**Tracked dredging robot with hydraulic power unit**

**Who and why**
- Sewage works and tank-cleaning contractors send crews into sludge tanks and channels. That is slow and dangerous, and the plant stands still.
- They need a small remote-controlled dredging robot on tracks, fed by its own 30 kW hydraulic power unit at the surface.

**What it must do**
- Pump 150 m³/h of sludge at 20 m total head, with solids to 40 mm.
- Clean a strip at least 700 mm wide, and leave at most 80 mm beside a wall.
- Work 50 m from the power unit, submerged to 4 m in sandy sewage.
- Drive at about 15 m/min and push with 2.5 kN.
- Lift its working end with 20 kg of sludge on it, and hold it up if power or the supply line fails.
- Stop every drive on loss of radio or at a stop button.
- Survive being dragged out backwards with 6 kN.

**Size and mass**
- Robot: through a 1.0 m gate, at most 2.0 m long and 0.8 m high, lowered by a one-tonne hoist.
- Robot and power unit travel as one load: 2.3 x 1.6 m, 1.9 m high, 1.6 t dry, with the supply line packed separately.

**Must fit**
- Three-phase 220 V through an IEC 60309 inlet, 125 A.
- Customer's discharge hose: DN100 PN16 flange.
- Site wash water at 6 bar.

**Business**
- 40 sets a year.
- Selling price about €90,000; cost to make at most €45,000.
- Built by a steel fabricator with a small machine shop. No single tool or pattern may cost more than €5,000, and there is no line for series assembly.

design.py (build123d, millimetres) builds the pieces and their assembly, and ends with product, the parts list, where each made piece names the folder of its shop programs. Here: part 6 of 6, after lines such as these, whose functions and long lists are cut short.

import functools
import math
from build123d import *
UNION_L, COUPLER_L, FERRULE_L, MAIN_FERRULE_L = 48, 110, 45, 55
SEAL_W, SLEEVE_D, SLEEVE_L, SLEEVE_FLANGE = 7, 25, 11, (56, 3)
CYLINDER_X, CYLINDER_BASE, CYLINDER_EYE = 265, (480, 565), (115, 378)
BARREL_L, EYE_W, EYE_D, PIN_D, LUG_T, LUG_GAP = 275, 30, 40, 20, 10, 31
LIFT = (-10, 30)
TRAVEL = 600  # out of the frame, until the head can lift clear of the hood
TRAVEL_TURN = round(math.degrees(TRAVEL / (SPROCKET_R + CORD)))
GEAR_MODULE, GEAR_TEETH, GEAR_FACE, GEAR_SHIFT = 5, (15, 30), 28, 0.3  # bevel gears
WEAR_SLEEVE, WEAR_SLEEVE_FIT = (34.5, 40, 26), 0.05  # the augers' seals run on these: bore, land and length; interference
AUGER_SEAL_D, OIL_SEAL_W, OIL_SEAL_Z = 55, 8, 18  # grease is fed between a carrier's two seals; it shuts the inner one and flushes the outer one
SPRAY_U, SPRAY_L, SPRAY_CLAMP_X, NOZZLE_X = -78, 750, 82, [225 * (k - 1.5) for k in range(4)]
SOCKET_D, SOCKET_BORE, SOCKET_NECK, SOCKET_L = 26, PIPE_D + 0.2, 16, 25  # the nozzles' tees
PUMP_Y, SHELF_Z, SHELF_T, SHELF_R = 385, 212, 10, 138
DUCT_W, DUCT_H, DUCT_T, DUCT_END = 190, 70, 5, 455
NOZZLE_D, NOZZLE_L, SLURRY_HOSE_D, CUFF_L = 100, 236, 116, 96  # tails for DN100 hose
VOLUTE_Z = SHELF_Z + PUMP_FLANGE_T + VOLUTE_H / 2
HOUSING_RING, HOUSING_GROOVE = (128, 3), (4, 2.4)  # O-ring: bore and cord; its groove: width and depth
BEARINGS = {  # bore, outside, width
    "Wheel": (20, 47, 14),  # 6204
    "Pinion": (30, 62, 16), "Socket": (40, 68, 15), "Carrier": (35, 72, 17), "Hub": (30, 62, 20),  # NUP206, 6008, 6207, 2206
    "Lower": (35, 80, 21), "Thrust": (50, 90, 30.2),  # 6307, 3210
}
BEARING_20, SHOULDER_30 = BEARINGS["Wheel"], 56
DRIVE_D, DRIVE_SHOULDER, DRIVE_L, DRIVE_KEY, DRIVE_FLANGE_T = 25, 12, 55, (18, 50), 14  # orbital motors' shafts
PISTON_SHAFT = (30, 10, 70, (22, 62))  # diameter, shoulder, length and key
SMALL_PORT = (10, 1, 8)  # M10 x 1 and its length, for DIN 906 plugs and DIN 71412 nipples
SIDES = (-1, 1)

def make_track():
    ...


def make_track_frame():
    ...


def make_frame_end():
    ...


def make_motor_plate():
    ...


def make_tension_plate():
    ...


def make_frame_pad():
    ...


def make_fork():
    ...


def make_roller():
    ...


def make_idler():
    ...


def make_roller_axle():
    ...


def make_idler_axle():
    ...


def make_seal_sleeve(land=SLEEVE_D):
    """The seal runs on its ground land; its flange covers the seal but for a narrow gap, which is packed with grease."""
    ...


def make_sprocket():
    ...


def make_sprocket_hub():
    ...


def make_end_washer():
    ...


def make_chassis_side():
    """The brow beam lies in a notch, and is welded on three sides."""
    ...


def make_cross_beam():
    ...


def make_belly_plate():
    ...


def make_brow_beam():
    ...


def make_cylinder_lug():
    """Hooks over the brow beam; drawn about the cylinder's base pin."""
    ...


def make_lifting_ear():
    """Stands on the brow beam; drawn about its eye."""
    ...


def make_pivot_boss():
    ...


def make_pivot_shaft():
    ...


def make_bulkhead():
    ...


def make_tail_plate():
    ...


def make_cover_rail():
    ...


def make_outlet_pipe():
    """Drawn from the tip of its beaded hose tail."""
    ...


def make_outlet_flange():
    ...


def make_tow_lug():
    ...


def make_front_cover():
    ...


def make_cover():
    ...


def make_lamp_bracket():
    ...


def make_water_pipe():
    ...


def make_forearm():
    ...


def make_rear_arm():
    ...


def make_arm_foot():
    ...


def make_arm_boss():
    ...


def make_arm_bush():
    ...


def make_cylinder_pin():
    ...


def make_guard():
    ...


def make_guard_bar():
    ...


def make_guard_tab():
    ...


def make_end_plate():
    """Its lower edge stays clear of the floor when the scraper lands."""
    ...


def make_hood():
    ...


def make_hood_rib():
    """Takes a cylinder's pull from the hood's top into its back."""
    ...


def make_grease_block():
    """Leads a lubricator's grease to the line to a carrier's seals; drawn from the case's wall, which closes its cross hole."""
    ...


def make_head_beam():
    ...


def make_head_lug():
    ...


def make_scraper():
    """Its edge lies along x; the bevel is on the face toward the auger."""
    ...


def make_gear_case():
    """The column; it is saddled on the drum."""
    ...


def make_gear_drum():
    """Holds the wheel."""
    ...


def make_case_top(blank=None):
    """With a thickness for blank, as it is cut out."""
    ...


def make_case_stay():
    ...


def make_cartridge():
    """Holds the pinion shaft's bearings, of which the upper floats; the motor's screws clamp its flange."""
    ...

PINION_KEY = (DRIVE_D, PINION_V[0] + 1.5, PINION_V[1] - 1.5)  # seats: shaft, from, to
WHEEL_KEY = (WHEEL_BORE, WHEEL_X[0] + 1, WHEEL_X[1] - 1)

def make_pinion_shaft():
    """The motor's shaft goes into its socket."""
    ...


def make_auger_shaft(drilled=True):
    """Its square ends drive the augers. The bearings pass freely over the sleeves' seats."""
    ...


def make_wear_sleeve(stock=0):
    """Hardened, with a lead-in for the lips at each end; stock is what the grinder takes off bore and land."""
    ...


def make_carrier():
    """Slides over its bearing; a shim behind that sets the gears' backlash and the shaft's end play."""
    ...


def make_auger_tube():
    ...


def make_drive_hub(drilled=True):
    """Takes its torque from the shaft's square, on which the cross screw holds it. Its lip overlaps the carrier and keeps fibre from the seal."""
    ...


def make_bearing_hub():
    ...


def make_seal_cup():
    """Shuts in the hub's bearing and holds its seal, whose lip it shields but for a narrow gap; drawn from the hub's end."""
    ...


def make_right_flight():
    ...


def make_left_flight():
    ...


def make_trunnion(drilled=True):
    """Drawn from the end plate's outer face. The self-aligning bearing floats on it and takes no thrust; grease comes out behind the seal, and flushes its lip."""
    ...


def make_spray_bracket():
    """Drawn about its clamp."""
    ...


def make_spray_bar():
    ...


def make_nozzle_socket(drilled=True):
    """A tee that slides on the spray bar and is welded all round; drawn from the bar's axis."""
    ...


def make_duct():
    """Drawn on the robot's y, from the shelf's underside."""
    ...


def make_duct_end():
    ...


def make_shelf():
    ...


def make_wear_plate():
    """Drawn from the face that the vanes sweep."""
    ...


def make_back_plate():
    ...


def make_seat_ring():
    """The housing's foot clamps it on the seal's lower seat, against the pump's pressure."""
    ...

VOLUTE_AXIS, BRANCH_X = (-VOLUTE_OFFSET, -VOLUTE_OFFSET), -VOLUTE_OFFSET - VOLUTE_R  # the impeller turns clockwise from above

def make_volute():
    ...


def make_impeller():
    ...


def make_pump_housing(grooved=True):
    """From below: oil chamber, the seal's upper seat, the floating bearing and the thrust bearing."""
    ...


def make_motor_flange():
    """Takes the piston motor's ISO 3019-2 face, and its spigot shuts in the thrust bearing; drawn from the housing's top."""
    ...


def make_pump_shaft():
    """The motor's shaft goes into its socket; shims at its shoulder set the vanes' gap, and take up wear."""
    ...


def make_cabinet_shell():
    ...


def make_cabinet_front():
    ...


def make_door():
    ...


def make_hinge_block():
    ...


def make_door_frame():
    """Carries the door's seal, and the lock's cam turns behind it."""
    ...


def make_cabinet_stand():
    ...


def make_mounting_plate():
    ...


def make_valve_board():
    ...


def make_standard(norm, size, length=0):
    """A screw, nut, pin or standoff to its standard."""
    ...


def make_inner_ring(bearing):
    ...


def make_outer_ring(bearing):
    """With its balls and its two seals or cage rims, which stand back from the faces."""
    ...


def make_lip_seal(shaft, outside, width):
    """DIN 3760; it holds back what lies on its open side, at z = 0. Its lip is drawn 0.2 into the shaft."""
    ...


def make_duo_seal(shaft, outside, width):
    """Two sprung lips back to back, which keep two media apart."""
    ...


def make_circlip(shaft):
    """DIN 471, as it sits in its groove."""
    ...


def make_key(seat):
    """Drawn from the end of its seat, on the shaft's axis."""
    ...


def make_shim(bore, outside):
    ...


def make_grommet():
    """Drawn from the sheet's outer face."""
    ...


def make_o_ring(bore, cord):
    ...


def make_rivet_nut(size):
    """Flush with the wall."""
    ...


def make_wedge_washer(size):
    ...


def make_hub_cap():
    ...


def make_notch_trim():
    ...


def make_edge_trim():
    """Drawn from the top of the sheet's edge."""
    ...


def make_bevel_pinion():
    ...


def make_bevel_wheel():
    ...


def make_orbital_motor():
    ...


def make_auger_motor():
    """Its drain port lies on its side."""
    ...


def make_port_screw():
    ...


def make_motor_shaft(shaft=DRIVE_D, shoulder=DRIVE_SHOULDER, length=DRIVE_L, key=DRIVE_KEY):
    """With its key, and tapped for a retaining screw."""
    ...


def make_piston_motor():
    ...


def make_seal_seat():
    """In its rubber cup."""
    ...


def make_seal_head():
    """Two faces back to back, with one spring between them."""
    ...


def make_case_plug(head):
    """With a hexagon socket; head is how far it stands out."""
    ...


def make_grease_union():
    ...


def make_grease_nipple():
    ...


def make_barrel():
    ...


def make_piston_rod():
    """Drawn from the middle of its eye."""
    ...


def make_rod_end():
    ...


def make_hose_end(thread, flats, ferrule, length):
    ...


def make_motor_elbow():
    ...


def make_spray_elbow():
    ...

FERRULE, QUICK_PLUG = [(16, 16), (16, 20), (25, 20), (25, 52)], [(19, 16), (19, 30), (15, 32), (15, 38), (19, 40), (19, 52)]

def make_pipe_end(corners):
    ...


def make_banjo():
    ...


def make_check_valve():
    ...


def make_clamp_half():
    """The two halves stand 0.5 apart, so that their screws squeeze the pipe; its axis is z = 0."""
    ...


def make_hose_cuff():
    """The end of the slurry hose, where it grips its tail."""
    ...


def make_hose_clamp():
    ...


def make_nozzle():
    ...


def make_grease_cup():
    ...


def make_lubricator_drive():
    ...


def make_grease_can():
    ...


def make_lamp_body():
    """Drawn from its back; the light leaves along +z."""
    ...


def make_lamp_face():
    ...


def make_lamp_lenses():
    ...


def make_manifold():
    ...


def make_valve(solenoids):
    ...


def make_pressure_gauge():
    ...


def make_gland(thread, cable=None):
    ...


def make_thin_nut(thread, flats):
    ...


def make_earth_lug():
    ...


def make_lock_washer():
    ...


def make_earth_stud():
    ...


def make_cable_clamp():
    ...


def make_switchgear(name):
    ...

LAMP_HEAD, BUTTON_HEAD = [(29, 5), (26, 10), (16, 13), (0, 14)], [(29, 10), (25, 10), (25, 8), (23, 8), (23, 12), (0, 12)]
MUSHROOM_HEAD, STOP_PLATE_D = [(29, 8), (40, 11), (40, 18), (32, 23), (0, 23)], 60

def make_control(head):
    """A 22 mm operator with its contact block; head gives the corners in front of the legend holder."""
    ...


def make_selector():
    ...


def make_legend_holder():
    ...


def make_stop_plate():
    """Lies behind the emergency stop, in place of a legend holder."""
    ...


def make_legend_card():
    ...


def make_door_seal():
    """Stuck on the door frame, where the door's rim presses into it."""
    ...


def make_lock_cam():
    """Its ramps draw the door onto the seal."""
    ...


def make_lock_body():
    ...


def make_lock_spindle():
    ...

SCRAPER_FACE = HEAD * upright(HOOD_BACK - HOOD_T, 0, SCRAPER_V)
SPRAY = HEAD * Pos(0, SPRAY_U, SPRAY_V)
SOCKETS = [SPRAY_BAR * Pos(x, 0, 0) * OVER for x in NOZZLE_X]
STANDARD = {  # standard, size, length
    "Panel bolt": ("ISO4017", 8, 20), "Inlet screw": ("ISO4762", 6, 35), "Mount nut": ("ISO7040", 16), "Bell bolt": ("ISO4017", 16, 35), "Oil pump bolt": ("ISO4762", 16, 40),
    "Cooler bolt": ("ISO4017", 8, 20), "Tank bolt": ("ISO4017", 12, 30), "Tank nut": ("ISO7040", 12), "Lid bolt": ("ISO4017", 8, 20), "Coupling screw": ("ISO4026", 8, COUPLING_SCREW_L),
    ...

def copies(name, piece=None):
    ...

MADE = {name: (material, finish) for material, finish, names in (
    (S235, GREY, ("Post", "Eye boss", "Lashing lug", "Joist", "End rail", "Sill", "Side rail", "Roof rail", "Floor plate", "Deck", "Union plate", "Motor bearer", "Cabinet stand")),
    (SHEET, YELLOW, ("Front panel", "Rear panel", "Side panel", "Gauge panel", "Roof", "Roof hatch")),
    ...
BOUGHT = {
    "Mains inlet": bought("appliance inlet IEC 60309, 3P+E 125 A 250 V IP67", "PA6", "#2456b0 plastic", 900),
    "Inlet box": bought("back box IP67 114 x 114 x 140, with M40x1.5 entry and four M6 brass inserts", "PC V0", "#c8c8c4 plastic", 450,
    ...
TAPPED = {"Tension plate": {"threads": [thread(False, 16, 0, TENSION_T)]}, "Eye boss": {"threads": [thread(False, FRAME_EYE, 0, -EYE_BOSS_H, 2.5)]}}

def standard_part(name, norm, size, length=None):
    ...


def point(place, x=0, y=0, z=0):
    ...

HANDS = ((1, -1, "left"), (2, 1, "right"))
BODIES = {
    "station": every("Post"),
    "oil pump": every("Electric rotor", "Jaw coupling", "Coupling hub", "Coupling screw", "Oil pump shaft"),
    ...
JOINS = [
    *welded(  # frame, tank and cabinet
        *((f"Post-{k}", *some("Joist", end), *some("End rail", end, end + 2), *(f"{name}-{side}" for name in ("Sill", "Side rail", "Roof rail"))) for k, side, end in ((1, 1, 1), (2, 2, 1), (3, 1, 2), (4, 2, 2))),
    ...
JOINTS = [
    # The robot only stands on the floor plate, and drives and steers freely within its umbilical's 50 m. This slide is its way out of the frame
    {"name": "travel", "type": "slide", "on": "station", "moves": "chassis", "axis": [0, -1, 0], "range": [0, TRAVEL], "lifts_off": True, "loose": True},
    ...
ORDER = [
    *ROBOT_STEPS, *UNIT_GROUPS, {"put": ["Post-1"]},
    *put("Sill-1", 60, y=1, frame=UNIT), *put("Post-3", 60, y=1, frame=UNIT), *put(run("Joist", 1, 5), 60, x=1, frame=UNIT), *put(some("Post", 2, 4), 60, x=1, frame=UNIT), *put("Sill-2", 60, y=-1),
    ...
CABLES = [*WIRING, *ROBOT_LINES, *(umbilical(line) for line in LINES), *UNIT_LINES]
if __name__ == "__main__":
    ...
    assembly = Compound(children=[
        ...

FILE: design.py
        *copies("Manifold", make_manifold()),  # Manifold
        *copies("Manifold screw"),  # Manifold screw
        *copies("Pressure gauge", make_pressure_gauge()),  # Pressure gauge
        *copies("Track valve", make_valve(SIDES)),  # Track valve
        *copies("Lift valve", make_valve(SIDES)),  # Lift valve
        *copies("Auger valve", make_valve(SIDES)),  # Auger valve
        *copies("Pump valve", make_valve([1])),  # Pump valve
        *copies("Valve screw"),  # Valve screw
        *copies("Cabinet shell", make_cabinet_shell()),  # Cabinet shell
        *copies("Cabinet front", make_cabinet_front()),  # Cabinet front
        *copies("Door", make_door()),  # Door

        *copies("Door frame", make_door_frame()),  # Door frame
        *copies("Door seal", make_door_seal()),  # Door seal
        *copies("Cabinet stand", make_cabinet_stand()),  # Cabinet stand
        *copies("Cabinet screw"),  # Cabinet screw
        *copies("Hinge block", make_hinge_block()),  # Hinge block
        *copies("Hinge pin"),  # Hinge pin
        *copies("Lock body", make_lock_body()),  # Lock body
        *copies("Lock spindle", make_lock_spindle()),  # Lock spindle
        *copies("Lock cam", make_lock_cam()),  # Lock cam
        *copies("Cam washer"),  # Cam washer
        *copies("Cam screw"),  # Cam screw
        *copies("Legend holder", make_legend_holder()),  # Legend holder
        *copies("Legend card", make_legend_card()),  # Legend card
        *copies("Red lamp", make_control(LAMP_HEAD)),  # Red lamp
        *copies("Green lamp", make_control(LAMP_HEAD)),  # Green lamp
        *copies("Selector", make_selector()),  # Selector
        *copies("Start button", make_control(BUTTON_HEAD)),  # Start button
        *copies("Stop button", make_control(BUTTON_HEAD)),  # Stop button
        *copies("Emergency stop", make_control(MUSHROOM_HEAD)),  # Emergency stop
        *copies("Stop plate", make_stop_plate()),  # Stop plate
        *copies("Control nut", make_thin_nut(22, 27)),  # Control nut
        *copies("Plate standoff"),  # Plate standoff
        *copies("Mounting plate", make_mounting_plate()),  # Mounting plate
        *copies("Plate screw"),  # Plate screw
        *copies("Breaker", make_switchgear("Breaker")),  # Breaker
        *copies("Contactor", make_switchgear("Contactor")),  # Contactor
        *copies("Control breaker", make_switchgear("Control breaker")),  # Control breaker
        *copies("Starter timer", make_switchgear("Starter timer")),  # Starter timer
        *copies("Power supply", make_switchgear("Power supply")),  # Power supply
        *copies("Overload relay", make_switchgear("Overload relay")),  # Overload relay
        *copies("Radio receiver", make_switchgear("Radio receiver")),  # Radio receiver
        *copies("Device screw"),  # Device screw
        *copies("Earth lug", make_earth_lug()),  # Earth lug
        *copies("Lock washer", make_lock_washer()),  # Lock washer
        *copies("Earth stud", make_earth_stud()),  # Earth stud
        *copies("Earth nut"),  # Earth nut
        *copies("Cable clamp", make_cable_clamp()),  # Cable clamp
        *copies("Board standoff"),  # Board standoff
        *copies("Valve board", make_valve_board()),  # Valve board
        *copies("Board screw"),  # Board screw
        *copies("Power gland", make_gland(40)),  # Power gland
        *copies("Control gland", make_gland(20)),  # Control gland
        *copies("Power gland nut", make_thin_nut(40, 46)),  # Power gland nut
        *copies("Control gland nut", make_thin_nut(20, 24)),  # Control gland nut
        *copies("Track", make_track()),  # Track
        *copies("Track frame", make_track_frame()),  # Track frame
        *copies("Frame end", make_frame_end()),  # Frame end
        *copies("Motor plate", make_motor_plate()),  # Motor plate
        *copies("Tension plate", make_tension_plate()),  # Tension plate
        *copies("Frame pad", make_frame_pad()),  # Frame pad
        *copies("Fork", make_fork()),  # Fork
        *copies("Tension screw"),  # Tension screw
        *copies("Tension nut"),  # Tension nut
        *copies("Roller", make_roller()),  # Roller
        *copies("Roller axle", make_roller_axle()),  # Roller axle
        *copies("Idler", make_idler()),  # Idler
        *copies("Idler axle", make_idler_axle()),  # Idler axle
        *copies("Wheel inner ring", make_inner_ring(BEARING_20)),  # Wheel inner ring
        *copies("Wheel outer ring", make_outer_ring(BEARING_20)),  # Wheel outer ring
        *copies("Wheel seal", make_lip_seal(SLEEVE_D, BEARING_20[1], SEAL_W)),  # Wheel seal
        *copies("Seal sleeve", make_seal_sleeve()),  # Seal sleeve
        *copies("Roller bolt"),  # Roller bolt
        *copies("Idler washer"),  # Idler washer
        *copies("Idler bolt"),  # Idler bolt
        *copies("Sprocket hub", make_sprocket_hub()),  # Sprocket hub
        *copies("Sprocket", make_sprocket()),  # Sprocket
        *copies("Sprocket washer", make_wedge_washer(10)),  # Sprocket washer
        *copies("Sprocket bolt"),  # Sprocket bolt
        *copies("Track bolt"),  # Track bolt
        *copies("Track motor", make_orbital_motor()),  # Track motor
        *copies("Auger motor", make_auger_motor()),  # Auger motor
        *copies("Orbital shaft", make_motor_shaft()),  # Orbital shaft
        *copies("Auger motor shaft", make_motor_shaft()),  # Auger motor shaft
        *copies("Piston motor", make_piston_motor()),  # Piston motor
        *copies("Piston shaft", make_motor_shaft(*PISTON_SHAFT)),  # Piston shaft
        *copies("Piston screw"),  # Piston screw
        *copies("Motor screw"),  # Motor screw
        *copies("Cartridge screw"),  # Cartridge screw
        *copies("Hose end", make_hose_end(18, 24, 22, FERRULE_L)),  # Hose end
        *copies("Main hose end", make_hose_end(27, 32, 31, MAIN_FERRULE_L)),  # Main hose end
        *copies("Motor elbow", make_motor_elbow()),  # Motor elbow
        *copies("Port screw", make_port_screw()),  # Port screw
        *copies("End washer", make_end_washer()),  # End washer
        *copies("Wedge washer", make_wedge_washer(8)),  # Wedge washer
        *copies("End screw"),  # End screw
        *copies("Chassis side", make_chassis_side()),  # Chassis side
        *copies("Cross beam", make_cross_beam()),  # Cross beam
        *copies("Belly plate", make_belly_plate()),  # Belly plate
        *copies("Brow beam", make_brow_beam()),  # Brow beam
        *copies("Cylinder lug", make_cylinder_lug()),  # Cylinder lug
        *copies("Lifting ear", make_lifting_ear()),  # Lifting ear
        *copies("Pivot boss", make_pivot_boss()),  # Pivot boss
        *copies("Pivot shaft", make_pivot_shaft()),  # Pivot shaft
        *copies("Bulkhead", make_bulkhead()),  # Bulkhead
        *copies("Tail plate", make_tail_plate()),  # Tail plate
        *copies("Cover rail", make_cover_rail()),  # Cover rail
        *copies("Outlet pipe", make_outlet_pipe()),  # Outlet pipe
        *copies("Outlet flange", make_outlet_flange()),  # Outlet flange
        *copies("Tow lug", make_tow_lug()),  # Tow lug
        *copies("Check valve", make_check_valve()),  # Check valve
        *copies("Check valve screw"),  # Check valve screw
        *copies("Front cover", make_front_cover()),  # Front cover
        *copies("Cover", make_cover()),  # Cover
        *copies("Notch trim", make_notch_trim()),  # Notch trim
        *copies("Edge trim", make_edge_trim()),  # Edge trim
        *copies("Grommet", make_grommet()),  # Grommet
        *copies("Cover bolt"),  # Cover bolt
        *copies("Lamp bracket", make_lamp_bracket()),  # Lamp bracket
        *copies("Bracket screw"),  # Bracket screw
        *copies("Small rivet nut", make_rivet_nut(6)),  # Small rivet nut
        *copies("Lamp body", make_lamp_body()),  # Lamp body
        *copies("Lamp lenses", make_lamp_lenses()),  # Lamp lenses
        *copies("Lamp face", make_lamp_face()),  # Lamp face
        *copies("Lamp nut"),  # Lamp nut
        *copies("Water pipe", make_water_pipe()),  # Water pipe
        *copies("Pipe hose end", make_pipe_end(FERRULE)),  # Pipe hose end
        *copies("Water coupling", make_pipe_end(QUICK_PLUG)),  # Water coupling
        *copies("Pipe clamp", make_clamp_half()),  # Pipe clamp
        *copies("Clamp screw"),  # Clamp screw
        *copies("Forearm", make_forearm()),  # Forearm
        *copies("Rear arm", make_rear_arm()),  # Rear arm
        *copies("Arm foot", make_arm_foot()),  # Arm foot
        *copies("Foot screw"),  # Foot screw
        *copies("Arm boss", make_arm_boss()),  # Arm boss
        *copies("Arm bush", make_arm_bush()),  # Arm bush
        *copies("Cylinder barrel", make_barrel()),  # Cylinder barrel
        *copies("Piston rod", make_piston_rod()),  # Piston rod
        *copies("Rod end", make_rod_end()),  # Rod end
        *copies("Cylinder pin", make_cylinder_pin()),  # Cylinder pin
        *copies("Pin circlip", make_circlip(PIN_D)),  # Pin circlip
        *copies("Banjo", make_banjo()),  # Banjo
        *copies("Guard", make_guard()),  # Guard
        *copies("Hood", make_hood()),  # Hood
        *copies("Head beam", make_head_beam()),  # Head beam
        *copies("Hood rib", make_hood_rib()),  # Hood rib
        *copies("Grease block", make_grease_block()),  # Grease block
        *copies("Grease union", make_grease_union()),  # Grease union
        *copies("Guard screw"),  # Guard screw
        *copies("Guard bar", make_guard_bar()),  # Guard bar
        *copies("Guard tab", make_guard_tab()),  # Guard tab
        *copies("End plate", make_end_plate()),  # End plate
        *copies("Head lug", make_head_lug()),  # Head lug
        *copies("Scraper", make_scraper()),  # Scraper
        *copies("Scraper screw"),  # Scraper screw
        *copies("Scraper nut"),  # Scraper nut
        *copies("Gear case", make_gear_case()),  # Gear case
        *copies("Gear drum", make_gear_drum()),  # Gear drum
        *copies("Filler plug", make_case_plug(8)),  # Filler plug
        *copies("Drain plug", make_case_plug(0)),  # Drain plug
        *copies("Case top", make_case_top()),  # Case top
        *copies("Case stay", make_case_stay()),  # Case stay
        *copies("Cartridge", make_cartridge()),  # Cartridge
        *copies("Pinion shaft", make_pinion_shaft()),  # Pinion shaft
        *copies("Auger shaft", make_auger_shaft()),  # Auger shaft
        *copies("Bevel pinion", make_bevel_pinion()),  # Bevel pinion
        *copies("Bevel wheel", make_bevel_wheel()),  # Bevel wheel
        *copies("Carrier", make_carrier()),  # Carrier
        *copies("Carrier screw"),  # Carrier screw
        *copies("Wear sleeve", make_wear_sleeve()),  # Wear sleeve
        *copies("Oil seal", make_duo_seal(WEAR_SLEEVE[1], AUGER_SEAL_D, OIL_SEAL_W)),  # Oil seal
        *copies("Carrier seal", make_lip_seal(WEAR_SLEEVE[1], AUGER_SEAL_D, SEAL_W)),  # Carrier seal
        *copies("Carrier shim", make_shim(56, BEARINGS["Carrier"][1])),  # Carrier shim
        *copies("Pinion inner ring", make_inner_ring(BEARINGS["Pinion"])),  # Pinion inner ring
        *copies("Pinion outer ring", make_outer_ring(BEARINGS["Pinion"])),  # Pinion outer ring
        *copies("Socket inner ring", make_inner_ring(BEARINGS["Socket"])),  # Socket inner ring
        *copies("Socket outer ring", make_outer_ring(BEARINGS["Socket"])),  # Socket outer ring
        *copies("Carrier inner ring", make_inner_ring(BEARINGS["Carrier"])),  # Carrier inner ring
        *copies("Carrier outer ring", make_outer_ring(BEARINGS["Carrier"])),  # Carrier outer ring
        *copies("Hub inner ring", make_inner_ring(BEARINGS["Hub"])),  # Hub inner ring
        *copies("Hub outer ring", make_outer_ring(BEARINGS["Hub"])),  # Hub outer ring
        *copies("Lower inner ring", make_inner_ring(BEARINGS["Lower"])),  # Lower inner ring
        *copies("Lower outer ring", make_outer_ring(BEARINGS["Lower"])),  # Lower outer ring
        *copies("Thrust inner ring", make_inner_ring(BEARINGS["Thrust"])),  # Thrust inner ring
        *copies("Thrust outer ring", make_outer_ring(BEARINGS["Thrust"])),  # Thrust outer ring
        *copies("Pinion circlip", make_circlip(DRIVE_D)),  # Pinion circlip
        *copies("Pump circlip", make_circlip(BEARINGS["Thrust"][0])),  # Pump circlip
        *copies("Wheel key", make_key(WHEEL_KEY)),  # Wheel key
        *copies("Key", make_key(PINION_KEY)),  # Key
        *copies("Drive hub", make_drive_hub()),  # Drive hub
        *copies("Auger tube", make_auger_tube()),  # Auger tube
        *copies("Auger screw"),  # Auger screw
        *copies("Bearing hub", make_bearing_hub()),  # Bearing hub
        *copies("Left flight", make_left_flight()),  # Left flight
        *copies("Right flight", make_right_flight()),  # Right flight
        *copies("Seal cup", make_seal_cup()),  # Seal cup
        *copies("Hub seal", make_lip_seal(WEAR_SLEEVE[1], AUGER_SEAL_D, SEAL_W)),  # Hub seal
        *copies("Hub cap", make_hub_cap()),  # Hub cap
        *copies("Trunnion", make_trunnion()),  # Trunnion
        *copies("Trunnion bolt"),  # Trunnion bolt
        *copies("Grease nipple", make_grease_nipple()),  # Grease nipple
        *copies("Grease can", make_grease_can()),  # Grease can
        *copies("Lubricator drive", make_lubricator_drive()),  # Lubricator drive
        *copies("Grease cup", make_grease_cup()),  # Grease cup
        *copies("Spray bracket", make_spray_bracket()),  # Spray bracket
        *copies("Spray clamp", make_clamp_half()),  # Spray clamp
        *copies("Spray bar", make_spray_bar()),  # Spray bar
        *copies("Nozzle socket", make_nozzle_socket()),  # Nozzle socket
        *copies("Nozzle", make_nozzle()),  # Nozzle
        *copies("Spray elbow", make_spray_elbow()),  # Spray elbow
        *copies("Duct", make_duct()),  # Duct
        *copies("Duct end", make_duct_end()),  # Duct end
        *copies("Shelf", make_shelf()),  # Shelf
        *copies("Shelf screw"),  # Shelf screw
        *copies("Dowel"),  # Dowel
        *copies("Wear plate", make_wear_plate()),  # Wear plate
        *copies("Volute", make_volute()),  # Volute
        *copies("Back plate", make_back_plate()),  # Back plate
        *copies("O-ring", make_o_ring(222, 3.5)),  # O-ring
        *copies("Casing screw"),  # Casing screw
        *copies("Pump housing", make_pump_housing()),  # Pump housing
        *copies("Motor flange", make_motor_flange()),  # Motor flange
        *copies("Flange screw"),  # Flange screw
        *copies("Oil plug", make_standard("ISO4026", SMALL_PORT[0], SMALL_PORT[2])),  # Oil plug
        *copies("Pump shaft", make_pump_shaft()),  # Pump shaft
        *copies("Impeller", make_impeller()),  # Impeller
        *copies("Impeller shim", make_shim(DRIVE_D, 35)),  # Impeller shim
        *copies("Seal seat", make_seal_seat()),  # Seal seat
        *copies("Seat ring", make_seat_ring()),  # Seat ring
        *copies("Seal head", make_seal_head()),  # Seal head
        *copies("Housing ring", make_o_ring(*HOUSING_RING)),  # Housing ring
        *copies("Hose cuff", make_hose_cuff()),  # Hose cuff
        *copies("Hose clamp", make_hose_clamp()),  # Hose clamp
    ])

    product = {
        "name": "Portable tracked dredging robot with hydraulic power unit",
        "yearly": 40,
        "pieces": {
            **{name: {"folder": name.lower().replace(" ", "_"), "material": material, "finish": finish, **TAPPED.get(name, {})} for name, (material, finish) in MADE.items()},
            **{name: standard_part(name, *sizes) for name, sizes in STANDARD.items()},
            **BOUGHT,
        },
        "bodies": BODIES,
        "joins": JOINS,
        "joints": JOINTS,
        "loops": [{"between": [f"{hand} rod", "head"], "at": [side * CYLINDER_X, *CYLINDER_EYE], "axis": [1, 0, 0]} for _, side, hand in HANDS],
        "couples": [
            {"follows": "pinion", "drive": "auger", "ratio": -GEAR_TEETH[1] / GEAR_TEETH[0], "between": ["Bevel pinion-1", "Bevel wheel-1"]},
            *({"follows": f"{hand} idler", "drive": f"{hand} track", "between": [f"Idler-{k}", f"Sprocket-{k}"], "belt": f"Track-{k}"} for k, _, hand in HANDS),
            *({"follows": f"{hand} roller {n}", "drive": f"{hand} track", "between": [f"Roller-{4 * k - 4 + n}", f"Sprocket-{k}"], "belt": f"Track-{k}"} for k, _, hand in HANDS for n in range(1, 5)),
        ],
        "bends": [["Door seal-1", "Door-1"]],
        "drives": [
            *({"joint": f"{hand} track", "by": [f"Track motor-{k}", f"Orbital shaft-{k}"], "rated": 300, "peak": 400, "speed": 126} for k, _, hand in HANDS),
            {"joint": "lift", "by": ["Cylinder barrel-1", "Piston rod-1"], "rated": 3000, "peak": 4400, "speed": 8, "brake": True},  # both cylinders pull, and the check valve is the brake
            {"joint": "auger", "by": ["Auger motor-1", "Auger motor shaft-1"], "rated": 300, "peak": 400, "speed": 600},
            {"joint": "impeller", "by": ["Piston motor-1", "Piston shaft-1"], "rated": 90, "peak": 95, "speed": 11400},
            {"joint": "oil pump", "by": ["Electric motor-1", "Electric rotor-1"], "rated": 195, "peak": 430, "speed": 8820},
        ],
        "tools": [{"on": "Scraper-1", "at": point(SCRAPER_FACE), "payload_kg": 20}],
        "cables": CABLES,
        "order": ORDER,
        "show": [
            {"move": {"oil pump": 720, "lift": 8}, "seconds": 0.8},
            {"move": {"oil pump": 2160, "travel": TRAVEL, "left track": TRAVEL_TURN, "right track": TRAVEL_TURN}, "seconds": 1.6},
            {"move": {"oil pump": 2880, "lift": LIFT[1]}, "seconds": 1},
            {"light": True, "seconds": 0.3},
            {"move": {"oil pump": 3600, "lift": -4, "auger": 360, "impeller": 1080}, "seconds": 1.1},
            {"move": {"oil pump": 5040, "auger": 1440, "impeller": 4320}, "seconds": 1.6, "steady": True},
        ],
        "spec": {
            "grams": 1300000,  # the robot's 400 kg, and an estimate of 900 kg for the dry power unit without its hose set
            "volts": 220,
            "watts": 30000,
            "flows": [
                {"of": "water", "bar": 3, "in": [0, DUCT_END - 200, SHELF_Z - SHELF_T - DUCT_H / 2], "out": [BRANCH_X, PUMP_Y + NOZZLE_L - 10, VOLUTE_Z], "bore": 40},
                {"of": "water", "bar": 6, "in": point(SPRAY, SPRAY_L / 2 - 5), "out": point(SOCKETS[0], 0, 0, SOCKET_L + 14), "bore": 2},
            ],
            "mates": [["Outlet flange-1", "PCD 180"]],
            "loads": [
                {"on": "Scraper-1", "newtons": 2500, "way": [0, 1, 0]},  # what the tracks can push
                {"on": "Tow lug-1", "newtons": 6000, "way": [0, 1, 0]},  # recovery by the tail cable
                {"joint": "lift", "newton_metres": 3000},  # with the head held down; the tail lifts at about this
                {"joint": "auger", "newton_metres": 300},
                {"joint": "impeller", "newton_metres": 90},
                {"in": "Volute-1", "bar": 3},
            ],
        },
    }
